Hand-over note after the visit to the regional hospital group

The group is tendering for a benchtop skin bioprinter. Its burns units want to print skin patches from a patient's own tissue beside the operating theatre. We expect about 100 machines a year.

**Printing**
- Two materials in one patch: a cell gel from a syringe, and a scaffold from melted 1.75 mm PCL filament (spool 110 x 25 mm, bore 20.2 mm).
- Patches up to 90 x 90 mm and 70 mm high, or 50 mm square on the floor of a 90 mm dish up to 16 mm high.
- Print speed 20 mm/s, in steps of 0.05 mm or finer. The bed carries 0.5 kg.
- Syringe: standard 10 mL Luer lock, barrel 16.3 mm. Thrust 140 N, doses in steps of 0.25 µL or finer. A blocked syringe must not burst.
- Bed and syringe each held anywhere from 0 to 50 °C. The group's own temperature unit stands beside the machine. For each of the two it gives water by 4 mm hose, 12 V at 5 A and 24 V at 1.6 A.

**Place**
- A closed chamber with H14-filtered air, slightly above room pressure, that can be disinfected with the door shut.
- Bench space 600 x 600 mm, under a shelf at 750 mm. Two people move it between rooms: 45 kg at most.
- 230 V mains, 200 W.

**Tender terms**
- Hospital technicians service the drives with hand tools while the machine stands on its bench.
- Wearing parts must be obtainable from more than one supplier.
- Lowest compliant bid wins. We need a works cost near €8,000, and no more than €3,000 in special tooling for the whole product.

Our shop does sheet metal and machining, with a small print room. It has no moulding plant, and open sheet edges are dressed by hand, so long or intricate edges cost labour.

# The design

## What the tender comes down to

Forces are small except at the syringe. Three things set the design: two tips that must not disturb each other, a bed and a syringe that are cooled while they move, and a clean chamber above greased drives. At 100 a year with €3,000 for tooling, moulds and press dies are out.

## Which part moves

| Choice | Options | Outcome |
|---|---|---|
| Sideways motion | Heads move, or bed moves | With tips 100 mm apart and their sensors, the head carriage is 310 mm wide. Moving it for a 90 mm patch sweeps 310 + 190 = 500 mm. A body at the 600 mm limit has about 504 mm inside, which leaves 2 mm a side and fills the bench. Both heads' lines would also have to follow. The bed with its side sensor is 140 mm wide. **Bed moves.** |
| Bed drive | Belt or ball screw | A 20-tooth, 2 mm belt gives 40/200 = 0.2 mm a full step, and 0.05 mm at quarter steps: no margin. A 4 mm lead gives 0.02 mm at full steps. **Ball screw.** |
| Gel drive | Air or screw | Air sets pressure, not dose. **Screw.** |
| Idle tip | Two full Z axes, or one Z and a short lift | A second 91 mm axis is more than the 60 mm that an idle tip needs. **One Z, with a lift on the filament head.** |
| Body | Moulded panels or rolled sheet | Moulds break the tooling limit. **Rolled bands.** |

The bed travels 210 mm in X and 100 mm in Y. It sweeps 350 mm between side walls 384 mm apart. Both heads share a vertical carriage with 91 mm of travel.

## Drives

| Axis | Drive | Needs | Gives |
|---|---|---|---|
| X, Y | 42 mm stepper, 12 x 4 ball screw | about 5 kg at 1 m/s² = 5 N, plus drag | 2π x 0.35 x 0.9 / 0.004 = 495 N, taken as 490 N peak; rated 245 N |
| Z | 42 mm stepper, Tr8 x 2 | about 5 kg = 49 N | 200 N rated |
| Head lift | 28 mm stepper, Tr5 x 1 | about 1.4 kg = 14 N | 35 N rated |
| Plunger | flat 42 mm stepper, 6 x 1 ball screw | 140 N | 140 N rated, about 200 N at stall |
| Filament | 42 mm stepper, grooved wheel | to be tested | 0.17 / 0.0047 = 36 N |

For X and Y the sum takes 0.35 N m of the motor's 0.42. Z needs no brake. Its lead angle is atan(2 / (π x 7)) = 5.2°, below the 8.5° friction angle of brass on steel at 0.15. Each bed axis runs on two 15 mm profile rails, whose carriages are rated 4.61 kN. Angular-contact bearings at the motor end take the screw's thrust.

## Dosing without bursting the syringe

At 800 steps a turn, one step moves the plunger 1.25 µm. Over the 14.5 mm bore that is 165 mm² x 0.00125 mm = 0.21 µL.

The motor gives 0.14 N m at 1 A. Its driver is set to 0.3 A, so it stalls near 2π x 0.042 x 0.8 / 0.001 = 210 N. That is about 1.3 MPa in the barrel.

The needle stands 53 mm in front of the screw, so 200 N puts 10.6 N m on the plunger's rail carriage. Spread along its 26.7 mm steel body, that loads the end balls as much as 6 x 10.6 / 0.0267 = 2.4 kN pressing on the whole carriage, against 4.61 kN. Two 9.5 mm ribs tie the motor's plate to the acetal plate that carries the syringe holder. Spring fingers hold the barrel's flange and the thumb disc, so drawing back has no lost motion up to about 8 N.

## Keeping one tip clear of the other

The filament nozzle can stand from 32 mm above the needle to 28 mm below it. It prints 10 mm below the needle and parks 30 mm above it. Curing lamp and heat guard end 17 mm above the working tip, which clears a 16 mm dish by 1 mm. An optical fork beside the bed finds each new needle's tip, and a height probe maps the bed.

## Cooling in 14 mm

Bed and syringe holder use the same stack: water block 8 mm, lid 1.5, thermoelectric module 3.8, soft pad 0.7. Heaters sit on the cooled metal itself: two 15 W foils under the bed, and a 30 W cartridge in the holder. Acetal housings insulate both. The bed's closed-cell foam seal keeps dew out. All this runs from the temperature unit, so the machine's own 24 V supply stays at 200 W.

## The clean drum

The chamber lies between a floor at 165 mm and a deck at 513 mm. A 300 Pa fan blows through the H14 filter on the deck, and air leaves through slots low at the rear. Two 6 W tubes disinfect at 254 nm behind an acrylic window that blocks it. Pleated bellows close the floor round the moving bed.

The frame is aluminium plate. Base plate, side walls and deck weigh about 8 kg; in steel they would weigh about 23 kg and take the machine past 45 kg.

## Pieces, materials and processes

| Pieces | Material | Process and what it asks |
|---|---|---|
| Bands, shell, lid | steel DC01, 1.2 mm | laser, roll, weld, powder; plain arcs keep hand dressing short |
| Base plate, walls, deck, bridge, carriage | aluminium 6061-T6, 4.8 to 7.9 mm | laser outline; holes drilled in jigs or on the mill; the base plate's rim and the bridge's pocket machined |
| Nut housings, motor plates, rail spacers | aluminium 6061-T6 | milled; the same piece serves X and Y |
| Syringe holder, plunger slide, hot-end blocks | aluminium 6061-T6 | milled, bores reamed or drilled in jigs |
| Floor, bellows parts, slot cover | aluminium 5052-H32 | laser; any bend has an inside radius of one thickness |
| Bed tray, holder plate, feeder body | acetal | milled; inside corners suit the cutter |
| Heat break, feed wheel | stainless 303 | turned |
| Clips and finger springs | stainless 301 | laser, bend, tumble |
| Door frame, window | ABS, acrylic | cut flat, then formed hot over a drum |
| Screen bezel; filter hood, loom comb | resin; PETG | printed, no tool |

Rails, screws, motors, supports, sensors, lamps, filter, fans, power supply and screen are bought.

## Hoses, leads and the stop chain

Bed hoses and leads pass through two cable chains, of radius 38 and 28 mm. In the chains a 4 mm hose therefore bends at 7 diameters or more. The head looms hang in rolling loops behind the carriage.

The stop button or an open door drops two relays in series, which cut motor drivers, nozzle heater and germicidal lamps. The nozzle heater has a separate cut-out at 260 °C.

## Building and opening it

X and the side walls are built on the base plate, then the bridge with Y, then floor and bed. Back wall and Z rails follow. The heads are finished on their carriage at the bench and go in as one unit. Deck, shell, the two halves of the top band and lid follow, then those of the base band, the door and the base hatch.

For service the mains plug is pulled, the door is opened and either half of the base band comes off sideways. The front half, held by eight M3 screws, uncovers X motor, coupling and chains. The lid opens on control board, supply and filter. Under the shelf only 750 - 679 = 71 mm stay free above it, too little to work down to the Z motor, so the top band is split like the base band. Its front half, held by nine M3 screws, slides out from under the lid, which the rear half still carries. The lid then lifts 20 mm, until its hoop is clear of the rear half, and comes out too. The top of the Z motor stands at 558 mm, and its 150 mm screw is drawn up through the deck: 558 + 150 = 708 mm, 42 mm below the shelf. The joints cost four screws and some hand dressing.

## Check against the brief

| Target | Verdict |
|---|---|
| 90 x 90 x 70 mm | Met: 100 x 100 x 80 |
| 50 mm square in a 16 mm dish | Met at nominal sizes, by 1 mm: lamp and guard 17 mm up; the idle needle stays outside the dish. A short needle uses up that 1 mm under the lamp, so a least length, read by the fork, must be set |
| Steps of 0.05 mm | Met: 0.02 mm in X and Y, 0.01 in Z |
| 20 mm/s, 0.5 kg on the bed | Met: at 5 turns a second, about 5 N plus drag stands against 245 N rated |
| Syringe thrust 140 N; dose 0.25 µL | Thrust met: 140 N against about 200 N at stall, which leaves 60 N for drag. The step is 0.21 µL by quarter steps; the delivered dose is to be tested. The 59.9 mm stroke empties 9.9 of the 10 mL. The 16.3 mm barrel has 0.1 mm of play in the holder's mouth, which must be kept free of paint |
| Blocked syringe survives | To be tested at stall |
| 1.75 mm filament and its spool | Fits: 20 mm spindle in the 20.2 mm bore, 26 mm long for 25; feed force to be tested |
| 0 to 50 °C, bed and syringe | To be tested |
| H14 air above room pressure | H14 filter fitted; leakage past its foam seal and the estimated 10 Pa to be tested |
| Disinfection, door shut | Lamps fitted; dose to be tested |
| 600 x 600 x 750 mm | Met by the body: about 485 wide, 502 deep, 679 high. The 98 mm left in depth must take the rear plugs and hose bends; to be checked against the temperature unit's connectors |
| 45 kg | Met on estimate: 36 kg, perhaps 39; to be weighed |
| 230 V, 200 W | To be measured: at its full 200 W output the supply would draw more than 200 W from the mains, so the controller reads its output current and holds back the nozzle heater above 160 W. At an efficiency of 85 %, the least asked of the supply, that is 160 / 0.85 = 188 W from the mains. The limit may slow the heater's warm-up |
| Drives serviced on the bench | X and Y are reached through the base band, the heads through the door, and Z through top band and lid, where its motor and screw rise to 708 mm under the shelf at 750; to be tried on the first machine |
| More than one supplier | Served by common sizes of rail, bed screw, lamp and syringe; to be confirmed for the filter, the bellows and the screw motors of plunger, Z and head lift |
| €8,000; €3,000 tooling | Not costed: parts, jigs and forming drums are to be priced before the bid. Served by rolled bands, no moulds, pieces shared by X and Y, and steppers without encoders |

Known weak spots:
- The 10 mm between printing nozzle and idle needle holds up to 70 mm of height. At 80 mm it shrinks to 0.7 mm, so the needle should come off for tall scaffolds.
- Without encoders, a lost step shows only at the next homing. How often a print must home is still to be worked out.
- Bellows cloth is harder to clean than sheet. The bellows unhook for this.
- The door swings about 460 mm out from its hinge. It lifts off where the bench is tight.

design.py (build123d, millimetres) builds the pieces and their assembly, and ends with product, the parts list, where each made piece names the folder of its shop programs. Its other words: bodies: what moves as one, the first standing still; joins: how the copies of a body hold; joints: a tree, each at 0 in the pose drawn; stops: copies that meet at the end of a range; couples: gears, screws, belts and cables; springs: their two ends; cables: drawn only; order: each copy with the way it comes from, and how far; show: about six seconds of the product at work; slings: cloth or cord fast to two bodies; carries: the load of its use; yearly: how many are made in a year; spec: the ratings, loads, sizes and flows of such a product; drives: what moves each axis; tools: tool points with their payload; unit: two parts of one bought reducer or screw. Part 1 of 7:

FILE: design.py
"""Benchtop skin bioprinter: a bed on two horizontal axes under a filament head and a syringe head, in a filtered chamber."""
import math
from functools import cache

from build123d import *


# ---------------------------------------------------------------- stock and screws
SHEET_09, SHEET_1, SHEET_15, SHEET_2, SHEET_3 = 0.91, 1.21, 1.52, 1.9, 3.04
PLATE_5, PLATE_6, PLATE_8, PLATE_10, BAR_13, BAR_19 = 4.76, 6.35, 7.94, 9.53, 12.7, 19.05
CLEAR = {2.5: 2.9, 3: 3.4, 4: 4.5, 5: 5.5, 6: 6.6}
COUNTERBORE = {2.5: 5.5, 3: 6.2, 4: 7.6, 5: 9.5}
LEAD_IN, SPRING_BEND_R = 0.5, 2  # the chamfer of a seat; the inside radius of bends in spring strip
SEAM_GAP = 0.7  # where two flanges of a cover meet
EDGE_BREAK = 0.3  # on the body's cut edges: machined on the base plate, dressed by hand on the sheet blanks
COUNTERSINK = {3: 6.72, 4: 8.96}
TAPPING_HOLE = 2.3  # for ST2.9
UP, DOWN, LEFT, RIGHT, FRONT, BACK = (0, 0, 1), (0, 0, -1), (-1, 0, 0), (1, 0, 0), (0, -1, 0), (0, 1, 0)

# ---------------------------------------------------------------- body; angles run from the front toward the right
R = 240
R_IN = R - SHEET_1
R_DISC, R_SHELF = 238.5, 238.2  # what locates a band; floor and deck, which the coated shell slides over
FOOT_H, FOOT_D, FOOT_R, FOOT_ANGLES = 25, 40, 200, (45, 135, 225, 315)
BASE_Z = FOOT_H + PLATE_8
RIM_H = 4
LOW_SEAM, HIGH_SEAM, HEIGHT = 150, 518, 679
LID_Z = HEIGHT - SHEET_1
HOOP_H, LID_SCREW_Z = 20, 666
RIM_ANGLES = range(0, 360, 45)
CLEAT_W, CLEAT_L, CLEAT_H, CLEAT_HOLE = 12, 20, 12, 14
SHELL_CLEAT_ANGLES, TOP_CLEAT_ANGLES = (-61, 61, 150, 210), (-64.5, 64.5, 160, 200)  # behind the door and at the rear
DECK_Z = HIGH_SEAM - PLATE_5
FLOOR_TOP = 165
FLOOR_Z = FLOOR_TOP - SHEET_2
SEAM_HOOP_Z = (LOW_SEAM - 10, FLOOR_Z)
POST_R, POST_ANGLES = 222, (-25, 25, 155, 205)
WALL_X, WALL_FRONT = 192, -10
WALL_MID = WALL_X + PLATE_6 / 2
WALL_END_Y, WALL_DOWEL_Y, WALL_REAR_Z = (10, 90), (25, 75), (190, 340, 490)  # screws and dowels in the side walls' edges
DOWEL_SLOT, DOWEL_SLOT_DEPTH = (5, 3.1), 5  # a wall's front dowel stands in a reamed hole, its rear one in a slot that only stops it turning
OPENING_HALF, OPENING_Z = 56, (170, 494)
BAND_SEAM = 255  # the welded joint of shell and hoops
FRONT_BAND_ANGLE, BAND_HALF, BAND_Z = 29, 89.95, (FOOT_H + RIM_H, LOW_SEAM - 0.4)  # the base's band comes off sideways in two halves
BAND_JOINTS, STRAP_HALF, STRAP_Z, STRAP_H, STRAP_PITCH = (FRONT_BAND_ANGLE + 90, FRONT_BAND_ANGLE + 270), 4.4, 105, 56, 36  # a lap strap backs each joint
STRAP_SCREWS = [(a + side * STRAP_HALF / 2, STRAP_Z + s * STRAP_PITCH / 2) for a, side in zip(BAND_JOINTS, (1, -1)) for s in (-1, 1)]
FRONT_RIM_ANGLES, REAR_RIM_ANGLES = ([a for a in RIM_ANGLES if (BAND_JOINTS[0] < a < BAND_JOINTS[1]) == rear] for rear in (False, True))
TOP_STRAP_Z = 594  # the top band is split at the same joints; its straps lie between cleats and lid hoop
TOP_STRAP_SCREWS = [(a, z + TOP_STRAP_Z - STRAP_Z) for a, z in STRAP_SCREWS]
FRONT_TOP_CLEATS, REAR_TOP_CLEATS = ([a for a in TOP_CLEAT_ANGLES if (BAND_JOINTS[0] < a % 360 < BAND_JOINTS[1]) == rear] for rear in (False, True))
VENT, VENT_CORNER, VENT_PITCH = (60, 5), 1.5, 9  # slots that run round the band, so that it rolls evenly
INTAKES = [(a, 564 + k * VENT_PITCH) for a in (171, 189) for k in range(9)]
HATCH_ANGLE, HATCH_HALF, HATCH_Z, HATCH_T, HATCH_CORNER, HATCH_OPENING_HALF, HATCH_OPENING_Z = 224, 18, (48, 138), 3, 4, 14.5, (56, 130)
HATCH_SCREWS = [(HATCH_ANGLE + a, z) for a in (-16.3, 16.3) for z in (56, 130)]
HATCH_VENT, OUTLETS = (30, 5), [(HATCH_ANGLE + a, 70 + k * VENT_PITCH) for a in (-4.5, 4.5) for k in range(6)]  # 1800 mm2 keep the chamber about 10 Pa above the room
DRAINS, BEAD = [(0, -100), (0, 150)], 4  # holes in the base plate, and the silicone bead round the floor
RISER, RISER_D = (128, 162), 36  # the looms' way through deck and floor
FLOOR_SLOT_X, FLOOR_SLOT_Y = (-122, 132), (-124, 22)
PANEL_W, PANEL_Z, PANEL_SCREWS = 98, (FLOOR_TOP + 1, 340), [(x, 280) for x in (-41, 41)]  # the screws lie just under the raised carriage

# door
DOOR_HALF, DOOR_Z, DOOR_R, DOOR_T, DOOR_CORNER = 66, (137, 531), 250, 6, 14
WINDOW_HALF, WINDOW_Z, WINDOW_CORNER = 53, (180, 484), 10
PANE_HALF, PANE_Z, PANE_T = 55, (172, 492), 3
GASKET_HALF, GASKET_Z, GASKET_W, GASKET_FREE = 59, (162, 502), 6, 6  # squeezed by a third
DOOR_GAP = DOOR_R - DOOR_T - R
HINGE_ANGLE, HINGE_R, HINGE_Z, HINGE_H, KNUCKLE_D, HINGE_PIN, HINGE_PITCH = -67.5, 255, (239, 441), 30, 10, 4, 20
HINGE_WASHER, FIXED_LEAF_T, KNUCKLE_GAP = 0.8, 5, 8.2
FIXED_SCREW_ANGLE, DOOR_SCREW_ANGLE = -72.3, -63.5
CATCH_ANGLE, CATCH_Z, CATCH_D = 62.5, (195, 285, 375, 465), 12  # magnets that hold the door shut and set the gasket's squeeze
REED_Z, REED_CASE, REED_WINDOW = (330, 420), (16, 36, 7), (12, 26)  # two door switches, each behind a window in the steel
REED_MAGNET, REED_OFFSET = (8, 3), 8  # a pole faces one blade of the reed, clear of the dead zone at its middle

# controls
SCREEN_Z, SCREEN_HALF, SCREEN_OPENING_H, SCREEN_W, SCREEN_H, SCREEN_Y = 595, 20, 102, 154, 86, -212
SCREEN_SCREWS = [(x, z) for x in (-89, 89) for z in (-45, 45)]
BEZEL_HALF, BEZEL_D, BEZEL_STAY_T, BEZEL_FEET = 99, 40, 4, [(x, y) for x in (-84, 84) for y in (-202, -180)]
BUTTON_AT, BUTTON_HOLE = (45, 574), 19.2
PORT_AT, PORT_SLOT, PORT_PITCH, PORT_SCREW = (90, 585), (11, 61), 20, 34
PORT_PLATE_ANGLE, PORT_PLATE_HALF, PORT_PLATE_H, PORT_PLATE_T = 90.7, 3.4, 76, 1.5
STOP_AT, STOP_HOLE = (62, 80), 16.2
INLET_AT, INLET_SLOT, PLUG_UP = (129, 115), (27.5, 31), 5
BAND_EARTH_AT, SHELL_EARTH_AT, TOP_EARTH_AT, LID_EARTH_R, SHELL_BOND_R, DECK_EARTH_AT = (146, 70), (-85, 495), (128, 550), 170, 208, (168, 132)
FRONT_EARTH_AT, FRONT_BOND_R = (71, 60), 210  # the front half's own stud, and its tag on the base plate
TOP_FRONT_EARTH_AT = (110, 550)  # the stud of the top band's front half
SWITCH_AT, SWITCH_SLOT = (INLET_AT[0], 85), (13.2, 19.4)
MAINS_HOOD_Z, MAINS_HOOD_W, MAINS_HOOD_D, MAINS_HOOD_H = 136, 42, 43, 60
COUPLER_AT, COUPLER_HOLE = [(a, z) for z in (80, 115) for a in (164, 171)], 10.2  # flow and return of the bed, then of the syringe holder
SOCKET_AT, LINK_AT, SOCKET_HOLE = [(180, z) for z in (80, 115)], (189, 80), 16.2  # bed, syringe holder and data, to the temperature unit

# ---------------------------------------------------------------- bought drive parts
RAIL_W, RAIL_H, RAIL_PITCH, RAIL_SINK = 15, 10, 40, 4.5  # miniature profile rail 15
BLOCK_H, BLOCK_W, BLOCK_ACROSS = 16, 32, 25
BLOCK_L, BLOCK_ALONG, LONG_BLOCK_L, LONG_BLOCK_ALONG = 42.1, 20, 58.8, 25
MOTOR_W, MOTOR_PITCH, MOTOR_PILOT, MOTOR_L, SHORT_MOTOR_L, MOTOR_SHAFT_L, ROTOR_D = 42.3, 31, 22, 40, 20, 24, 26  # NEMA 17
SCREW_D, SCREW_LEAD, NUT_L, NUT_FLANGE, NUT_D, NUT_PCD = 12, 4, 40, 10, 24, 32  # ball screw 1204
AXIS_H, SUPPORT_W, SUPPORT_SHOULDER, SUPPORT_PITCH = 22, 60, 32.5, 46  # BK10 and BF10 supports
FIXED_L, COVER_L, FLOATING_L, FLOATING_SEAT, BUFFER_T = 25, 4, 20, 6, 5
SMALL_NUT_D, SMALL_NUT_FLANGE, SMALL_NUT_PCD = 10.2, 3.5, 16
FINE_NUT_D, FINE_NUT_L, FINE_NUT_FLANGE, FINE_NUT_PCD = 12, 15, (16, 24, 3.5), 18  # ball nut 0601
SMALL_MOTOR_W, SMALL_MOTOR_PITCH, SMALL_MOTOR_L, SMALL_ROTOR_D = 28.2, 23, 32, 16  # NEMA 11
TRIM_NUT_D, TRIM_NUT_L, TRIM_NUT_FLANGE, TRIM_NUT_PITCH = 8, 8, (20, 9, 3), 14  # flanged nut Tr5
FORK_PITCH, FLAG_X = 19, 23  # a head's flag stands beside its rail
DATUM_D, DATUM_L, DATUM_PROUD, DOWEL_D, DOWEL_L = 3, 10, 3.5, 4, 12
CHAIN_WALL, CHAIN_END, CHAIN_PITCH = 2.5, 18, 10  # cable chains and their end brackets
P_CLIP_T, P_CLIP_H, P_CLIP_REACH, P_CLIP_AXIS = 1.2, 2.6, 10, 3.2  # P-clip for 4 mm

# ---------------------------------------------------------------- bed stage
X_POSE, X_TRAVEL, Y_TRAVEL = 110, 210, 100
X_RAIL_L, X_RAIL_X, X_RAIL_Y = 270, 5, (-150, 105)
X_SCREW_Y, X_SHOULDER = -40, 105
Y_RAIL_L, Y_RAIL_X, Y_RAIL_Y, Y_SHOULDER = 240, 41, -45, 29
NUT_START = COVER_L + BUFFER_T  # along the screw, from its fixed shoulder
X_SCREW_L, Y_SCREW_L = (NUT_START + NUT_L + travel + BUFFER_T + FLOATING_SEAT for travel in (X_TRAVEL, Y_TRAVEL))
HOUSING_W, HOUSING_L, HOUSING_SCREW_AT, HOUSING_PITCH = 46, 28, 29, 34
MOTOR_AT, MOTOR_PLATE_W, MOTOR_PLATE_PITCH, COUPLING_AT = -76, 66, 54, -64
SPACER_W, SPACER_H, SPACER_PITCH = 34, 26, 16
STAGE_H = BLOCK_H + SPACER_H
BRIDGE_Z = BASE_Z + STAGE_H
BRIDGE_TOP = BRIDGE_Z + PLATE_8
TABLE_Z = BRIDGE_TOP + STAGE_H
TABLE_TOP = TABLE_Z + PLATE_8
BRIDGE_W, BRIDGE_Y, TABLE_X, TABLE_D = 104, (-170, 107), (-81, 70), 54
SHELF_X, SHELF_FRONT, SHELF_REAR, SHELF_GAP = (-82, 20), -110, 122, (-14, 22)  # carries the Y chain; the lines drop through its gap
X_FLAG, Y_FLAG = (22, -100), (65, 9)
# Chains: radius, height, width, height inside, and the thickness of the end brackets. The leads in them bend at 8 diameters or more, the hoses at 7.
X_CHAIN, Y_CHAIN = (38, 15, 35, 10, 4), (28, 10, 25, 7, 3)
# The centre of the bend, the two straight runs, and the side of each end bracket (1 outside the bend, -1 inside)
X_CHAIN_AT, X_CHAIN_RUNS, X_CHAIN_SIDES = (107, 38, BASE_Z + STAGE_H / 2), (5, 107), (-1, -1)  # moving run, fixed run
Y_CHAIN_AT, Y_CHAIN_RUNS, Y_CHAIN_SIDES = (-71, -40, TABLE_TOP + Y_CHAIN[1] / 2 - Y_CHAIN[0]), (2, 52), (1, -1)  # on the bridge: fixed run, moving run
SHELF_TOP = Y_CHAIN_AT[2] - Y_CHAIN[0] - Y_CHAIN[1] / 2
ANCHOR_W, ANCHOR_H, ANCHOR_PITCH, MOTOR_CLIP_AT = 20, 34, 12, (-79, 60)
EARTH_AT = (120, 140)
STANDOFF_L, STANDOFFS = 75, [(x, y) for x in (-18, 18) for y in (-158, 70)]
SLOT_COVER_W, SLOT_COVER_Y, SLOT_COVER_DROP = 64, (-166, 78), 12
LEDGE_X, LEDGE_Y, LEDGE_W, LEDGE_POST_L = 187, (-129, 29), 12, 110
BELLOWS_Y, BELLOWS_Z, BELLOWS_ENDS, CLOTH_T, END_STRIP_H = (-133, 31), BASE_Z + LEDGE_POST_L + SHEET_3, (-160, 172), 0.4, 10
X_PLEATS, Y_PLEATS, Y_BELLOWS_W = (12, 13.5), (9, 10), 50  # number and depth: 324 of cloth open to 240, and 180 to 147
BED_POST_W, BED_POST_H, BED_POST_PITCH, BED_POST_BORE, BED_POST_SINK, TRAY_BORE = 40, 34, 28, 26, 25, 22
TRAY_SCREWS = [(-16, 0), (16, 0), (0, -16)]

# bed, and the thermal stack that it shares with the syringe holder
BED_W, BED_CORNER, BED_T, RECESS_D, RECESS_H, BED_SCREW, CLIP_AT, SEAL_T, TRAY_FLOOR = 125, 5, 3.42, 92, SHEET_09, 27, 56, 2, 3
STACK_W, WATER_H, PELTIER_T, PORT_X, BARB_HEX, BARB_L = 40, 8, 3.8, 6, (7, 3), 9
LEAD_PITCH, LEAD_D, LEAD_ROOM = 35, 1.6, 6  # the leads leave a thermoelectric module at two corners of one edge
PAD_T, PAD_FREE = 0.7, 1  # a soft pad takes up the stack's tolerance
STACK_H = WATER_H + SHEET_15 + PELTIER_T + PAD_T
TRAY_Z = TABLE_TOP + BED_POST_H
TRAY_H = TRAY_FLOOR + STACK_H - SEAL_T
BED_Z = TRAY_Z + TRAY_H + SEAL_T
# Heaters, thermistor and thermal fuse are bonded to the plate itself, beside the way of the heat to the module
FOIL, FOIL_X, FILM, FILM_AT, FUSE, BED_FUSE_AT = (20, 100, 0.3), 43, (4, 8, 0.5), (4.5, 30), (6.2, 6.3, 2.5), (-4.5, 30)
WELL_W, WELL_Y, CHANNEL_W = 20, 40, 7  # the tray's well for their leads, and its channel for the tip fork's
TIP_FORK_AT, TIP_LEDGE_X, TIP_LEDGE_Y, TIP_LEDGE_H = (70, 10), 77, -7, 5.3  # a fork beside the bed finds the tip of each new needle
SEAL_FREE, BED_SEAL_W, CLIP_T, CLIP_FOOT_R, CLIP_TIP_R, CLIP_HOLE, CLIP_SHOULDER = 3, 4.5, 0.46, 4.5, 2.5, 4.2, 1.2
CLIP_LEGS, CLIP_SET = [(10.5, 0), (12.5, 10), (30, -4.35), (4.5, 30)], 4  # lengths and slopes; it is bent 4 degrees further than it sits

# ---------------------------------------------------------------- head carriage
# Its pieces are drawn from the carriage's front face (y = 0) and the column's lower edge (z = 0); those of a head from its nozzle's x.
CARRIAGE_Y, CARRIAGE_Z, CARRIAGE_W, CARRIAGE_H = 38, 285, 310, (3, 214)
HEAD_X, NOZZLE_Y = 50, -88
UPRIGHT_X, UPRIGHT_D, UPRIGHT_Z, UPRIGHT_SCREW_Z = 115, 50.8, 325, (345, 420, 495)
UPRIGHT_Y = CARRIAGE_Y + PLATE_6 + BLOCK_H
BACK_Y = UPRIGHT_Y + UPRIGHT_D
Z_RAIL_L, Z_BLOCK_H, Z_UP = 150, 173, 13
Z_DOWN = Z_RAIL_L - LONG_BLOCK_L - Z_UP
Z_RAIL_Z = CARRIAGE_Z + Z_BLOCK_H + Z_UP + (LONG_BLOCK_L - Z_RAIL_L) / 2
Z_SCREW_Y, Z_SCREW_L, Z_LEAD = 34, 150, 2
SLIDE_H = 26
Z_BRACKET_W, Z_BRACKET_Y, Z_BRACKET_H, Z_BRACKET_SCREWS = 24, 55, 172, (178, 192)
STOP_L, STOP_W, STOP_H = 10, 19, 14

# syringe head
COLUMN_W, COLUMN_D, COLUMN_H, SLOT_W, SLOT_TOP = 76, 72, CARRIAGE_H[1], 20, 172
COLUMN_IN = COLUMN_W / 2 - SHEET_15
PLUNGER_RAIL_L, PLUNGER_RAIL_H, PUSHER_H = 102, 126, 135
PLUNGER_BLOCK_H = PUSHER_H + SLIDE_H / 2
PLUNGER_UP = PLUNGER_RAIL_H + (PLUNGER_RAIL_L - BLOCK_L) / 2 - PLUNGER_BLOCK_H
PLUNGER_DOWN = PLUNGER_RAIL_L - BLOCK_L - PLUNGER_UP
PLUNGER_Y, PLUNGER_SCREW_L, PLUNGER_LEAD = -35, 100, 1
TOP_PLATE_H = PLUNGER_RAIL_H + PLUNGER_RAIL_L / 2
TOP_PLATE_BACK_X, TOP_PLATE_FRONT_X = 24, 15
TONGUE_W, TONGUE_Y, PUSHER_W, PUSHER_Y, FORK_T, PUSHER_SCREW_X, PUSHER_SCREW_H = 18, -73, 38, -99, 4, 4.5, 152  # its screws stand above the thumb disc's pocket
WING_T = 8.5
THUMB_H, THUMB_POCKET_W, RIB_SLOT_W, FORK_SCREWS = PUSHER_H + 7, 21, 13, [(x, -77) for x in (-14.5, 14.5)]
THUMB_D, THUMB_T, BARREL_D, BARREL_BORE, FLANGE_H, FLANGE_T, FLANGE_W, FLANGE_D = 17, 1.5, 16.3, 14.5, 73, 1.6, 27, 18  # 10 mL Luer lock syringe, ISO 7886-1
# A standard 1/2 inch Luer lock tip. Z takes it from 80.7 above the bed to 10.5 below, which leaves room for shorter ones,
# and the curing lamp ends 17 above it
NEEDLE_H, CANNULA_L = -30, 12.7
HOLDER_W, HOLDER_Y, HOLDER_H, HOLDER_SCREW_H, SCOOP_H, SCOOP_D = 44, -95, (0.5, 76), (8, 62), 58, 25
MOUTH_W, FLANGE_POCKET_W, CAP_T, RAMP = BARREL_D + 0.1, 31, 3.42, 1.5  # flange and thumb disc run in on ramps
DETENT_Y, DETENT_H, DETENT_BALL, DETENT_L = NOZZLE_Y - 3.2, (15, 38), 2.5, 9  # ball plungers press the barrel into its seat
# Finger springs: thickness, where the fingers come free, where they bend, their span across, and their drop
FLANGE_SPRING = (0.46, -75, -78, (8.8, 13.3), HOLDER_H[1] - FLANGE_H - FLANGE_T)  # 2 x 5 N on the flange
THUMB_SPRING = (0.38, -76, -82, (6.7, 10), THUMB_H - THUMB_T - PUSHER_H - FORK_T)  # 2 x 4 N under the thumb disc
FINGER_TIP, FINGER_BITE, FINGER_LUG_R = (4.5, 25), 0.3, 3.6
FLANGE_SET, THUMB_SET = 2, 7  # degrees that each is bent further than it sits
FLANGE_RAMP, THUMB_RAMP = (width / 2 - 3.5 for width in (FLANGE_POCKET_W, THUMB_POCKET_W))
HOLDER_CAP_SCREWS, HOLDER_DOWELS = [(x, -73) for x in (-17.5, 17.5)], [(x, 8) for x in (-9, 9)]
RIB_X, RIB_D, RIB_BACK_H, RIB_FRONT_H, RIB_DOWEL_H, RIB_TOP_Y = 31.4, 50, (14, 62, 100, 130), (14, 62), 38, (-43, -26)
HOLDER_PLATE_H, STACK_AT = (SHEET_15, 72), 35
HOLDER_BACK = -RIB_D - BAR_19
COLUMN_SCREW_Y, COLUMN_SCREW_H, COLUMN_FLOOR_SCREWS, CURE_AT = -57, 6, [(x, -62) for x in (-23, 23)], (17, -42)
CARTRIDGE, SENSOR = (6, 20), (3, 15)  # heaters and temperature sensors; each lies in a reamed bore
HOLDER_HEATER_AT, HOLDER_SENSOR_AT, HOLDER_FUSE_AT = (-16.5, 7), (16.5, 7), (-14, 63.5)  # in and on the holder's back
POTTED = 1.5  # the first two are potted this deep in heat-conducting silicone, clear of the acetal behind them

# filament head
TRIM_RAIL_L, TRIM_RAIL_H, TRIM_BLOCK_H, TRIM_BLOCK_L, TRIM_Y = 102, 121, 149, 30, -21  # takes the nozzle from 32 above the needle to 28 below it
TRIM_UP = TRIM_RAIL_H + (TRIM_RAIL_L - BLOCK_L) / 2 - TRIM_BLOCK_H
TRIM_DOWN = TRIM_RAIL_L - BLOCK_L - TRIM_UP
TRIM_BRACKET_H = TRIM_RAIL_H + TRIM_RAIL_L / 2
TRIM_BRACKET_X, TRIM_SLIDE_X, TRIM_SLIDE_UP, TRIM_MOTOR_SUNK = 6, 6, 6, 2.8
TRIM_SCREW_L, TRIM_LEAD = 110, 1
SLIDE_W, SLIDE_Y, SLIDE_SPAN, SLIDE_SCREW_X, SLIDE_SCREW_H = 66, -41, (99, 196), 19, 107.5
SLIDE_BACK = SLIDE_Y + PLATE_5
HEAD_W, HEAD_Y, HEAD_H, HEAD_NOTCH, HEAD_SIDE_NOTCH = 64, (-110, -30), (26, 97), (15, 18), (16, 9)
HEAD_IN = HEAD_W / 2 - SHEET_1
SIGHT_Y, SIGHT_H = -76, 47  # the cover's left side is cut away, so that the camera sees the lowered nozzle
HEAD_BACK_H = (35, 116)
HEAD_SCREWS = [(-91, 66), (-55, 89.5), (SLIDE_BACK + PLATE_6 / 2, 66)]
COLD_X, COLD_Y, COLD_H, COLD_SCREWS = -16, -105, (38, 95), [(12, 50), (12, 86)]
HEAD_FAN_AT, HEAD_FAN_PITCH, HEAD_LEAD_HOLE = (-62, 69), 32, (-21.5, 44.5)
FITTING_H, FITTING_ROOM, FITTING_HEX, FITTING_BODY, FITTING_TOP, FITTING_DEPTH = 84, 16, (10, 4), (9.8, 14.5), 16.7, 15  # push-in fitting M5 for 4 mm tube, sunk in the cold block
HOT_X, HOT_D, HOT_H, HOT_BORE_H, HEATER_X, THERMISTOR_X, CUT_OUT_X = (-10, 20), 16, (18.5, 30), 7, 8.5, -6.3, 15.5
NOZZLE_H = 0  # a long tip keeps guard and cover 17 above the work, over the rim of a dish
BREAK_THREAD_L, NECK_D, COLLAR_D, COLLAR_L, RELIEF_D = 6, 3.2, 7.6, 4, 4.6
BREAK_ENDS = (HOT_H[1] - COLD_H[0] - BREAK_THREAD_L, 8)
GUARD_X, GUARD_H, GUARD_SCREWS = (-14, 28), (17, 36), [(x, 46) for x in (-7, 21)]
DOME_R, DOME_H, DOME_BOTTOM, DOME_Y = 33, 160, 153, -104
FEED_X, FEED_H, FEED_Y, WHEEL_D, KNOB_D, KNOB_Y = 5.5, 173, SLIDE_Y - MOTOR_L, 10, 17, (-118, -108.5)
DOME_FACE = DOME_Y + SHEET_3
WHEEL_START, WHEEL_SCREW, WHEEL_END = 3.5, 17, FEED_Y - KNOB_Y[1]  # from the motor's face
SPIGOT_D, SPIGOT_L, SPIGOT_PLAY, KNOB_SCREW = 7, 6, 0.06, 3.5
INLET_H, INLET_D, GROOVE_R, GROOVE_DEPTH = DOME_H + DOME_R, 2.2, 1, 0.3  # the filament's way in, and the groove that centres it on the wheel
INLET_SOCKET, INLET_MOUTH, KEY_HOLE = 12, (6.2, 6), 2.5  # the filament's pull holds the feed tube in a plain socket; a key reaches the wheel's set screw
SKIRT_VENT = (24, 32)  # room for the motor's plug, and a chimney for its heat
FEEDER_SCREWS, FEEDER_CAP_SCREWS = [(-20.5, 156), (-20.5, 189)], [(-23, 173), (23, 173)]
LEVER_X, LEVER_W, LEVER_Y, LEVER_PIVOT_H, LEVER_END_H, LEVER_SWING, IDLER_X = -7, 9, -92, 184, 161, 2, -5.6
SPRING_H, SPRING_L = 162, 9
LINER_D, LINER_BORE, GUIDE_L = 4, 2, 82  # PTFE tube keeps the filament from buckling, from the nip to the heat break

# small fittings on carriage, walls and deck
CAMERA_AT, CAMERA_YAW, CAMERA_DIP, CAMERA_ARM_H, CAMERA_ARM_W, BALL_DROP, CAMERA_SLOT_X = (-119, -38), -29, 6, 58, 20, 34, 26
PROBE_X, PROBE_D, PROBE_H, PROBE_SCREW_X, COUPLE_AT, COUPLE_LEAN = (-103, -36), 18, (3, 13), (-72, -42), (-95, -10), 28
COUPLE_SPOT_D, COUPLE_SPOT_UP = 6, 3.5  # a spot face square to the thermocouple's hole, and its way up from the holder's middle
PROBE_AT, PROBE_FACE_H, PROBE_ARM_H = (-9, NOZZLE_Y), -2, 11  # in line with both tips, so that the whole bed passes under it
TAG_AT, TAG_PITCH = (128, 12), 26
# The board on the carriage's back. Its x runs to the left; sockets along its right edge take the leads that come from there
HEAD_BOARD_AT, HEAD_BOARD_W, HEAD_BOARD_L, HEAD_BOARD_PITCH, HEAD_BOARD_SHIFT = (-38, 98), 60, 84, (41, 72), 5.5
EDGE_SOCKETS = {"plunger motor": 35, "plunger home": 24, "power": 4.5, "signal": -20, "lamp": -36}
LOOM_PEGS, LOOM_PEG_IN = {"power": 13.7, "signal": 7.7}, 4.6  # Molex Micro-Fit 3.0 sockets: the pitch of their pegs, and how far in from the edge
HEAD_SOCKETS = {"trim motor": (12, 30), "trim home": (-4, 36), "feed motor": (10, -6), "heater": (25, -25), "thermistor": (15, -36), "cut-out": (6, -36),
                "fan": (-3, -36), "probe": (-8, -27)}
# The carriage's looms: diameter, x at the deck, x at the carriage, and the height of the loop, which hangs behind the bed's path
LOOMS = {"tag": (3.5, 28, 100, 207), "power": (8.5, 37, 92, 215), "signal": (5.5, 49, 83, 225), "camera": (3.5, 59, 76.5, 233), "couple": (2, 64, 72, 239)}
LOOM_Y, COMB_Y, COMB_H, COMB_SCREWS = 102, 38, 67, [(x, 79) for x in (72, 88)]
LOOM_SLOT_X, LOOM_SLOT_W = (24.5, 67.5), 13  # the deck's slot passes a 14-pole Micro-Fit or a moulded USB plug
CLAMP_X, CLAMP_D, CLAMP_T, CLAMP_SCREWS = (22.5, 69.5), 15.5, 6, [(x, 11) for x in (28, 64)]  # each half of the clamp that shuts it
BUSH, BIG_BUSH, USB_BUSH, HOSE_BUSH = 8.5, 13, 20, 26  # holes for cable bushes: for bare leads, for a JST plug, for a moulded USB plug, for the hoses
WALL_LIP = 2.5  # the back wall stands out past the side walls, to give its screws an edge
CARRIAGE_HOLES = {"hoses": (HEAD_X, STACK_AT, HOSE_BUSH), "home": (HEAD_X + FLAG_X, PLUNGER_BLOCK_H + PLUNGER_UP, BIG_BUSH), "trim home": (FLAG_X - HEAD_X, TRIM_BLOCK_H + TRIM_UP, BIG_BUSH),
                  "hot end": (-73, 29, BIG_BUSH), "feeder": (-76, 92, BIG_BUSH), "camera": (-139, 28, USB_BUSH), "tag": (134, 28, USB_BUSH),
                  "probe": (PROBE_AT[0], 36, BIG_BUSH), "thermocouple": (-106, 29, BIG_BUSH)}  # x, z, d
MOTOR_NOTCH = (10, 18)  # in the carriage's upper edge, for the lead of each head's motor
SPOOL_AT, SPOOL_D, SPOOL_W, SPINDLE_D = (50, 290), 110, 25, 20  # on the right wall
SPINDLE_RIM_D, SPINDLE_RIM_T, MAGNET_D, MAGNET_T, SEAT_SPIGOT = 30, 3, 15, 5, 2.5
WALL_CLIP_AT, DECK_CLIP_AT = (2, 400), (75, -95)  # hold the feed tube
THERMOMETER_AT = (173, 410)
FILTER_AT, FILTER_W, FILTER_H, HOOD_H, HOOD_PITCH, FAN_PITCH, FAN_T = (0, -80), 130, 30, 50, 142, 105, 38
FILTER_SEAL_W = 6
LAMP_X, LAMP_Y, LAMP_PITCH, STRIP_X, STRIP_Y = 118, -79, 150, 165, -85
SUPPLY_AT, SUPPLY_PITCH, BALLAST_AT, BALLAST_PITCH = (0, 165), 150, (-165, 20), 120
BOARD_AT, BOARD_W, BOARD_L, BOARD_T, BOARD_PITCH, BOARD_LIFT = (138, 10), 110, 190, 1.6, (100, 180), 10
DECK_HOLES = {"home": (0, LOOM_Y + 2, BIG_BUSH), "left lamp": (-LAMP_X, -110, BUSH), "right lamp": (LAMP_X, -110, BUSH),
              "left strip": (-STRIP_X, -135, BIG_BUSH), "right strip": (STRIP_X, -135, BIG_BUSH), "door": (211, -84, BIG_BUSH)}  # x, y, d
HOSE_X, HOSE_Y, HOSE_Z, HOSE_PITCH = 84, 135, 360, 15.5  # through back wall and floor
SOCKETS = {"supply": (-34, 86), "stop": (-16, 87), "x home": (0, 87), "thermometer": (14, 87), "unit": (30, 87), "x motor": (48, 50), "y motor": (48, 16),
           "y home": (48, 33), "tip": (48, -14), "door 1": (48, 76), "door 2": (48, 65), "right strip": (48, -76), "button": (25, -87), "computer": (-5, -87), "left strip": (-48, -74),
           "ballast": (-48, -61), "fan": (-48, -48), "couple": (-47, -30), "z home": (-48, -13), "z motor": (-48, 14), "signal": (-46, 34), "power": (-46, 62)}  # on the board


# ---------------------------------------------------------------- helpers
def around(angle, z=0, r=R):
    return (r * math.sin(math.radians(angle)), -r * math.cos(math.radians(angle)), z)


def on_shell(angle, z, r=R):
    """A plane on the body, with z pointing out of it and y up."""
    return Plane(around(angle, z, r), x_dir=around(angle + 90, 0, 1), z_dir=around(angle, 0, 1))


def facing_front(y):
    """The plane of x and z at y; it extrudes toward the front."""
    return Plane((0, y, 0), x_dir=RIGHT, z_dir=FRONT)


def facing_right(x):
    """The plane of y and z at x; it extrudes toward the right."""
    return Plane((x, 0, 0), x_dir=BACK, z_dir=RIGHT)


def at_x(x, points):
    return [(x, *p) for p in points]


def at_y(y, points):
    return [(a, y, b) for a, b in points]


def at_z(z, points):
    return [(p[0], p[1], z) for p in points]


def grid(a, b, centre=(0, 0)):
    """The corners of a rectangle; two points if one side is 0."""
    return sorted({(centre[0] + i * a / 2, centre[1] + j * b / 2) for i in (-1, 1) for j in (-1, 1)})


def seats(points, out, sunk=0):
    return [Plane(Vector(p) - Vector(out) * sunk, z_dir=out).location for p in points]


def patch(a0, a1, b0, b1, corner=0, mode=Mode.ADD):
    with Locations(((a0 + a1) / 2, (b0 + b1) / 2)):
        RectangleRounded(a1 - a0, b1 - b0, corner, mode=mode) if corner else Rectangle(a1 - a0, b1 - b0, mode=mode)


def corners(sketch, *points):
    return [sketch.vertices().sort_by_distance((*p, 0))[0] for p in points]


def block(x0, x1, y0, y1, z0, z1, mode=Mode.ADD):
    with Locations((x0, y0, z0)):
        Box(x1 - x0, y1 - y0, z1 - z0, align=(Align.MIN,) * 3, mode=mode)


def rod(d, z0, z1, mode=Mode.ADD):
    with Locations((0, 0, (z0 + z1) / 2)):
        Cylinder(d / 2, z1 - z0, mode=mode)


def bore(d, z0, z1):
    rod(d, z0, z1, Mode.SUBTRACT)


def holes(points, out, d, depth):
    """Holes that start at points on a face that looks toward out. One of a screw's own diameter is tapped."""
    with Locations(*seats(points, out)):
        bore(d, -depth, 0)


def counterbored(points, out, size, depth, sunk):
    holes(points, out, CLEAR[size], depth)
    holes(points, out, COUNTERBORE[size], sunk)


def countersunk(points, out, size, depth):
    holes(points, out, CLEAR[size], depth)
    with Locations(*seats(points, out)):
        Cone(CLEAR[size] / 2, COUNTERSINK[size] / 2, (COUNTERSINK[size] - CLEAR[size]) / 2, align=(Align.CENTER, Align.CENTER, Align.MAX), mode=Mode.SUBTRACT)


def dowel_holes(points, out, d, depth):
    """Reamed, and ending in the drill's point."""
    holes(points, out, d, depth)
    with Locations(*seats(points, out, depth)):
        Cone(0, d / 2, 0.3 * d, align=(Align.CENTER, Align.CENTER, Align.MAX), mode=Mode.SUBTRACT)


def lead_in(points, out, d, size=LEAD_IN):
    """The chamfer at the mouth of a bore."""
    with Locations(*seats(points, out)):
        Cone(d / 2, d / 2 + size, size, align=(Align.CENTER, Align.CENTER, Align.MAX), mode=Mode.SUBTRACT)


def ramp(y, z, half, out):
    """A chamfer on the front edge of a pocket's floor, which looks toward out."""
    with Locations(*seats([(x, y, z) for x in (-half, half)], out)):
        Cone(0, RAMP, RAMP, align=(Align.CENTER, Align.CENTER, Align.MAX), mode=Mode.SUBTRACT)
    with BuildSketch(facing_right(0)) as wedge:
        Polygon((y, z), (y + RAMP, z), (y, z - out[2] * RAMP), align=None)
    extrude(wedge.sketch, half, both=True, mode=Mode.SUBTRACT)


def strip_line(start, legs):
    """The corners of a bent strip's underside; each leg is a length and a slope."""
    line = [Vector(start, 0)]
    for length, slope in legs:
        line.append(line[-1] + Vector(length, 0).rotate(Axis.Z, slope))
    return line


def bent_strip(t, start, legs, half):
    """Runs along x, and is half wide to each side."""
    under, slopes = strip_line(start, legs), [slope for _, slope in legs]
    turns = list(zip(slopes[:1] + slopes, slopes + slopes[-1:]))
    over = [p + Vector(0, t / math.cos(math.radians(b - a) / 2)).rotate(Axis.Z, (a + b) / 2) for p, (a, b) in zip(under, turns)]
    with BuildSketch(facing_front(half)) as side:
        Polygon(*under, *over[::-1], align=None)
        for low, high, (a, b) in list(zip(under, over, turns))[1:-1]:
            inside, outside = (high, low) if b > a else (low, high)
            fillet(corners(side, (inside.X, inside.Y)), SPRING_BEND_R)
            fillet(corners(side, (outside.X, outside.Y)), SPRING_BEND_R + t)
    extrude(side.sketch, 2 * half)


def radial_holes(places, d, r=R, depth=5):
    with Locations(*[on_shell(angle, z, r) for angle, z in places]):
        bore(d, -depth, 1)


def turned(*points):
    """Revolves an outline of (radius, z) about z."""
    with BuildSketch(Plane.XZ) as outline:
        Polygon(*points, align=None)
    revolve(outline.sketch, Axis.Z)


def curved_panel(r0, r1, half, span, corner=0, angle=0):
    """A piece of a cylinder's wall, half degrees to each side of angle."""
    with BuildPart() as panel:
        with BuildSketch(Plane((0, 0, 0), x_dir=around(angle - half, 0, 1), z_dir=around(angle - half - 90, 0, 1))):
            patch(r0, r1, *span)
        revolve(axis=Axis.Z, revolution_arc=2 * half)
        if corner:
            fillet([e for e in panel.edges().filter_by(GeomType.LINE) if abs(e.length - (r1 - r0)) < 1e-6], corner)
    return panel.part


def flange(corner, out, up, t, span, reach):
    """A square bend of inside radius t and its leg. corner lies on the outside's sharp edge; the leg runs toward up,
    its outer face looks toward out, and span is measured from corner along out x up."""
    plane = Plane(corner, x_dir=out, z_dir=Vector(out).cross(Vector(up))).offset(span[0])
    with BuildSketch(plane) as section:
        with Locations((-2 * t, 2 * t)):
            Circle(2 * t)
            Circle(t, mode=Mode.SUBTRACT)
        patch(-2 * t, 0, 0, 2 * t, mode=Mode.INTERSECT)
        patch(-t, 0, 2 * t, reach)
    extrude(section.sketch, span[1] - span[0], dir=plane.z_dir)


def rail_holes(length):
    count = int((length - 12) // RAIL_PITCH) + 1
    return [(k - (count - 1) / 2) * RAIL_PITCH for k in range(count)]


def stop_places(length):
    return [-(length + STOP_L) / 2, (length + STOP_L) / 2]


def support_holes(length):
    """Bolts of a screw's two supports, as (across, along from the fixed shoulder)."""
    return grid(SUPPORT_PITCH, 13, (0, -FIXED_L / 2)) + grid(SUPPORT_PITCH, 0, (0, length - FLOATING_SEAT + FLOATING_L / 2))


def on_x_screw(points, x=0):
    return [(X_SHOULDER - along - x, X_SCREW_Y + across) for across, along in points]


def on_y_screw(points):
    return [(across, Y_SHOULDER - along) for across, along in points]


def cleat_holes(angles):
    return [around(a, 0, R_IN - CLEAT_HOLE)[:2] for a in angles]


def chain_holes(runs, n):
    """The screws of a chain's end bracket n, as (along, across) from the centre of its bend."""
    return grid(0, CHAIN_PITCH, (-runs[n] - CHAIN_END / 2, 0))


MOTOR_HOLES = grid(MOTOR_PITCH, MOTOR_PITCH)
MOTOR_PLATE_HOLES = grid(MOTOR_PLATE_PITCH, 0, (0, MOTOR_AT + BAR_13 / 2))
HOUSING_HOLES = grid(HOUSING_PITCH, 0, (0, HOUSING_SCREW_AT))
NUT_HOLES = grid(NUT_PCD / math.sqrt(2), NUT_PCD / math.sqrt(2))
SMALL_NUT_HOLES = grid(0, SMALL_NUT_PCD) + grid(SMALL_NUT_PCD, 0)
SMALL_MOTOR_HOLES = grid(SMALL_MOTOR_PITCH, SMALL_MOTOR_PITCH)
X_DATUMS = grid(240, 0, (X_RAIL_X, X_RAIL_Y[1] + (RAIL_W + DATUM_D) / 2))  # the master rail of each bed axis is pushed against two pins
Y_DATUMS = grid(0, 220, (Y_RAIL_X - (RAIL_W + DATUM_D) / 2, Y_RAIL_Y))
ANCHORS = [(X_CHAIN_AT[0] - run - CHAIN_END / 2, X_CHAIN_AT[1] + side * (X_CHAIN[0] - (X_CHAIN[1] + PLATE_8) / 2)) for run, side in zip(X_CHAIN_RUNS, (-1, 1))]
MOVING_ANCHOR_SCREWS, FIXED_ANCHOR_SCREWS = grid(ANCHOR_PITCH, 0, (ANCHORS[0][0] - X_POSE, ANCHORS[0][1])), grid(ANCHOR_PITCH, 0, ANCHORS[1])
Y_CHAIN_SCREWS = [[(Y_CHAIN_AT[0] - across, Y_CHAIN_AT[1] - along) for along, across in chain_holes(Y_CHAIN_RUNS, n)] for n in (0, 1)]
LEDGE_POSTS = [(x, y) for y in LEDGE_Y for x in (-LEDGE_X, LEDGE_X)]
WALL_DOWELS = [(x, y) for x in (-WALL_MID, WALL_MID) for y in WALL_DOWEL_Y]
WALL_DOWEL_HOLES, WALL_DOWEL_SLOTS = (grid(2 * WALL_MID, 0, (0, y)) for y in WALL_DOWEL_Y)
X_RAIL_HOLES = [(X_RAIL_X + x, y) for y in X_RAIL_Y for x in rail_holes(X_RAIL_L)]
Y_RAIL_HOLES = [(x, Y_RAIL_Y + y) for x in (-Y_RAIL_X, Y_RAIL_X) for y in rail_holes(Y_RAIL_L)]
X_FORK_HOLES = grid(FORK_PITCH, 0, (X_POSE + X_FLAG[0], X_FLAG[1]))
Y_FORK_HOLES = grid(0, FORK_PITCH, Y_FLAG)
Z_FORK_H = CARRIAGE_Z + Z_BRACKET_H + SLIDE_H / 2 + Z_UP
BRIDGE_SCREWS = [p for y in X_RAIL_Y for p in grid(SPACER_PITCH, 0, (0, y))]
TABLE_SCREWS = grid(2 * Y_RAIL_X, SPACER_PITCH)
WALL_SCREWS = [(x, y) for x in (-WALL_MID, WALL_MID) for y in WALL_END_Y]
POSTS = [around(a, 0, POST_R)[:2] for a in POST_ANGLES]
UPRIGHT_TOPS = grid(2 * UPRIGHT_X, 0, (0, UPRIGHT_Y + UPRIGHT_D / 2))
BACK_WALL_SCREWS = [(x, z) for x in (-WALL_MID, WALL_MID) for z in WALL_REAR_Z] + [(x, z) for x in (-UPRIGHT_X, UPRIGHT_X) for z in UPRIGHT_SCREW_Z]
Z_BLOCK_HOLES = [p for x in (-UPRIGHT_X, UPRIGHT_X) for p in grid(BLOCK_ACROSS, LONG_BLOCK_ALONG, (x, Z_BLOCK_H))]
Z_MOTOR_AT = (0, CARRIAGE_Y + Z_SCREW_Y)
LAMP_SCREWS = grid(2 * LAMP_X, LAMP_PITCH, (0, LAMP_Y))
FEED_MOTOR_SCREWS = grid(MOTOR_PITCH, 0, (FEED_X, FEED_H - MOTOR_PITCH / 2))
BASE_SCREW_Z, SHELL_SCREW_Z, TOP_SCREW_Z = BASE_Z + CLEAT_H / 2, DECK_Z - CLEAT_H / 2, HIGH_SEAM + CLEAT_H / 2
BOARD_HOLES = grid(*BOARD_PITCH) + grid(BOARD_PITCH[0], 0)
BOARD_SCREWS = [(BOARD_AT[0] + x, BOARD_AT[1] + y) for x, y in BOARD_HOLES]
HEAD_BOARD_HOLES = grid(*HEAD_BOARD_PITCH, (HEAD_BOARD_SHIFT, 0))
HEAD_BOARD_SCREWS = [(HEAD_BOARD_AT[0] - x, HEAD_BOARD_AT[1] + y) for x, y in HEAD_BOARD_HOLES]
LOOM_CLAMP_SCREWS = [(x, LOOM_Y + side * y) for side in (1, -1) for x, y in CLAMP_SCREWS]
HOSE_HOLES, HOLDER_LEAD_HOLE = grid(2 * HOSE_PITCH, 0, (HOSE_X, HOSE_Z)), (HOSE_X, HOSE_Z)
PORT_SCREWS = [(PORT_AT[0], PORT_AT[1] + s * PORT_SCREW) for s in (-1, 1)]
SHELL_BOND_AT, FRONT_BOND_AT = around(SHELL_EARTH_AT[0], 0, SHELL_BOND_R)[:2], around(FRONT_EARTH_AT[0], 0, FRONT_BOND_R)[:2]
HINGE_SCREW_Z = [z + s * HINGE_PITCH / 2 for z in HINGE_Z for s in (-1, 1)]


# ---------------------------------------------------------------- body
def dowel_slots(top, depth):
    """Each runs along its wall, toward the reamed hole."""
    with BuildSketch(Plane.XY.offset(top)) as slots:
        with Locations(*WALL_DOWEL_SLOTS):
            SlotOverall(*DOWEL_SLOT, rotation=90)
    extrude(slots.sketch, -depth, mode=Mode.SUBTRACT)


def break_edges(body, *radii):
    """Breaks the edges that lie so far from the body's axis; the line where a full ring closes is no edge."""
    cut = [e for e in body.edges() if any(all(abs(math.hypot(p.X, p.Y) - r) < 0.01 for p in e.positions((0, 0.5, 1))) for r in radii)]
    chamfer([e for e in cut if e.geom_type != GeomType.LINE or abs(e.center().Y) > 0.01], EDGE_BREAK)

def make_base_plate():
    with BuildPart() as plate:
        turned((0, 0), (R, 0), (R, RIM_H), (R_DISC, RIM_H), (R_DISC, PLATE_8), (0, PLATE_8))
        break_edges(plate, R)
        holes([around(a, PLATE_8, FOOT_R) for a in FOOT_ANGLES], UP, 8, PLATE_8)
        for places, d in ((on_x_screw(support_holes(X_SCREW_L)), 6), (on_x_screw(MOTOR_PLATE_HOLES), 5), ([EARTH_AT, FRONT_BOND_AT] + LEDGE_POSTS, 4),
                          (X_RAIL_HOLES + X_FORK_HOLES, 3), (X_DATUMS + WALL_DOWEL_HOLES, DATUM_D), (DRAINS, 10)):
            holes(at_z(PLATE_8, places), UP, d, PLATE_8)
            lead_in(at_z(0, places), DOWN, d, EDGE_BREAK)  # they lie open on the underside, where hands lift the machine
        dowel_slots(PLATE_8, DOWEL_SLOT_DEPTH)
        holes(at_z(PLATE_8, FIXED_ANCHOR_SCREWS), UP, CLEAR[3], PLATE_8)
        holes(at_z(PLATE_8, cleat_holes(RIM_ANGLES) + WALL_SCREWS + POSTS), UP, CLEAR[4], PLATE_8)
    return plate.part


def make_rim_cleat():
    """Its round face lies on the inside of a band."""
    with BuildPart() as cleat:
        with BuildSketch():
            patch(-CLEAT_W / 2, CLEAT_W / 2, -1, CLEAT_L)
            with Locations((0, R_IN)):
                Circle(R_IN, mode=Mode.INTERSECT)
        extrude(amount=CLEAT_H)
        holes([(0, CLEAT_HOLE, CLEAT_H)], UP, 4, CLEAT_H)
        holes([(0, 0, CLEAT_H / 2)], FRONT, 3, 9)
    return cleat.part


def band(z0, z1):
    turned((R_IN, z0), (R, z0), (R, z1), (R_IN, z1))


def shell_slots(places, size, corner, r=R):
    with BuildSketch(*[on_shell(*p, r).offset(1) for p in places]) as slots:
        RectangleRounded(*size, corner)
    extrude(slots.sketch, -7, mode=Mode.SUBTRACT)


def make_base_band():
    """The front half; taken off, it opens on X motor, coupling and both chains."""
    with BuildPart() as shell:
        add(curved_panel(R_IN, R, BAND_HALF, BAND_Z, angle=FRONT_BAND_ANGLE))
        break_edges(shell, R)
        radial_holes([(a, BASE_SCREW_Z) for a in FRONT_RIM_ANGLES], CLEAR[3])
        radial_holes([STOP_AT], STOP_HOLE)
    return shell.part


def make_band_strap():
    """Welded into an end of a front half."""
    with BuildPart() as strap:
        add(curved_panel(R_IN - SHEET_3, R_IN, STRAP_HALF, (-STRAP_H / 2, STRAP_H / 2)))
        radial_holes(grid(0, STRAP_PITCH, (STRAP_HALF / 2, 0)), 3, R_IN)
    return strap.part


def make_rear_band():
    """The half that carries inlet, sockets and couplers."""
    with BuildPart() as shell:
        add(curved_panel(R_IN, R, BAND_HALF, BAND_Z, angle=FRONT_BAND_ANGLE + 180))
        add(curved_panel(R_IN - 1, R + 1, HATCH_OPENING_HALF, HATCH_OPENING_Z, WINDOW_CORNER, HATCH_ANGLE), mode=Mode.SUBTRACT)
        break_edges(shell, R)
        radial_holes([(a, BASE_SCREW_Z) for a in REAR_RIM_ANGLES] + STRAP_SCREWS, CLEAR[3])
        radial_holes([BAND_EARTH_AT], CLEAR[4])
        radial_holes([*SOCKET_AT, LINK_AT], SOCKET_HOLE)
        radial_holes(COUPLER_AT, COUPLER_HOLE)
        shell_slots([INLET_AT], INLET_SLOT, 1)
        shell_slots([SWITCH_AT], SWITCH_SLOT, 0.5)
        radial_holes(HATCH_SCREWS, TAPPING_HOLE)
    return shell.part


def make_seam_hoop():
    """Welded under the floor's rim."""
    low, high = SEAM_HOOP_Z
    with BuildPart() as hoop:
        turned((R_DISC - SHEET_15, low), (R_DISC, low), (R_DISC, high), (R_DISC - SHEET_15, high))
    return hoop.part


def make_base_hatch():
    """Opens on the hoses and on the bridge at the left end of its travel."""
    with BuildPart() as hatch:
        add(curved_panel(R, R + HATCH_T, HATCH_HALF, HATCH_Z, HATCH_CORNER, HATCH_ANGLE))
        shell_slots(OUTLETS, HATCH_VENT, VENT_CORNER, R + HATCH_T)
        radial_holes(HATCH_SCREWS, CLEAR[3], R + HATCH_T)
    return hatch.part


def make_mains_hood():
    """Keeps drips and fingers off the terminals of inlet and switch."""
    t, half, back, high = SHEET_1, MAINS_HOOD_W / 2, MAINS_HOOD_D, MAINS_HOOD_H
    side = back - R_IN + math.sqrt(R_IN ** 2 - half ** 2)
    with BuildPart() as hood:
        flange((0, back, 0), UP, FRONT, t, (2 * t - half, half - 2 * t), back + 1)
        with Locations((0, R_IN, 0)):
            Cylinder(R_IN, high, mode=Mode.INTERSECT)
        block(2 * t - half, half - 2 * t, back - t, back, -high, -2 * t)
        flange((half, back, 0), RIGHT, FRONT, t, (2 * t, high), side)
        flange((-half, back, 0), LEFT, FRONT, t, (-high, -2 * t), side)
    return hood.part


def make_chamber_shell():
    with BuildPart() as shell:
        band(LOW_SEAM, HIGH_SEAM)
        add(curved_panel(R_IN - 1, R + 1, OPENING_HALF, OPENING_Z, WINDOW_CORNER), mode=Mode.SUBTRACT)
        break_edges(shell, R, R_IN)
        radial_holes([(a, SHELL_SCREW_Z) for a in SHELL_CLEAT_ANGLES] + [(FIXED_SCREW_ANGLE, z) for z in HINGE_SCREW_Z], CLEAR[3])
        radial_holes([SHELL_EARTH_AT], CLEAR[4])
        shell_slots([(CATCH_ANGLE, z) for z in REED_Z], REED_WINDOW, 2)
    return shell.part


def make_top_band():
    """The front half; it slides out from under the lid, and opens the way to the Z motor."""
    with BuildPart() as shell:
        add(curved_panel(R_IN, R, BAND_HALF, (HIGH_SEAM, LID_Z), angle=FRONT_BAND_ANGLE))
        add(curved_panel(R_IN - 1, R + 1, SCREEN_HALF, (SCREEN_Z - SCREEN_OPENING_H / 2, SCREEN_Z + SCREEN_OPENING_H / 2), 2), mode=Mode.SUBTRACT)
        break_edges(shell, R)
        radial_holes([(a, LID_SCREW_Z) for a in FRONT_RIM_ANGLES] + [(a, TOP_SCREW_Z) for a in FRONT_TOP_CLEATS] + PORT_SCREWS, CLEAR[3])
        radial_holes([BUTTON_AT], BUTTON_HOLE)
        shell_slots([PORT_AT], PORT_SLOT, 1)
    return shell.part


def make_rear_top_band():
    """The half with the air intakes."""
    with BuildPart() as shell:
        add(curved_panel(R_IN, R, BAND_HALF, (HIGH_SEAM, LID_Z), angle=FRONT_BAND_ANGLE + 180))
        shell_slots(INTAKES, VENT, VENT_CORNER)
        break_edges(shell, R)
        radial_holes([(a, LID_SCREW_Z) for a in REAR_RIM_ANGLES] + [(a, TOP_SCREW_Z) for a in REAR_TOP_CLEATS] + TOP_STRAP_SCREWS, CLEAR[3])
    return shell.part


def make_lid():
    with BuildPart() as lid:
        with BuildSketch():
            Circle(R)
        extrude(amount=SHEET_1)
        break_edges(lid, R)
    return lid.part


def make_lid_hoop():
    """Welded under the lid."""
    with BuildPart() as hoop:
        turned((R_DISC - SHEET_3, 0), (R_DISC, 0), (R_DISC, HOOP_H), (R_DISC - SHEET_3, HOOP_H))
        radial_holes([(a, LID_SCREW_Z - LID_Z + HOOP_H) for a in RIM_ANGLES], 3, R_DISC)
    return hoop.part
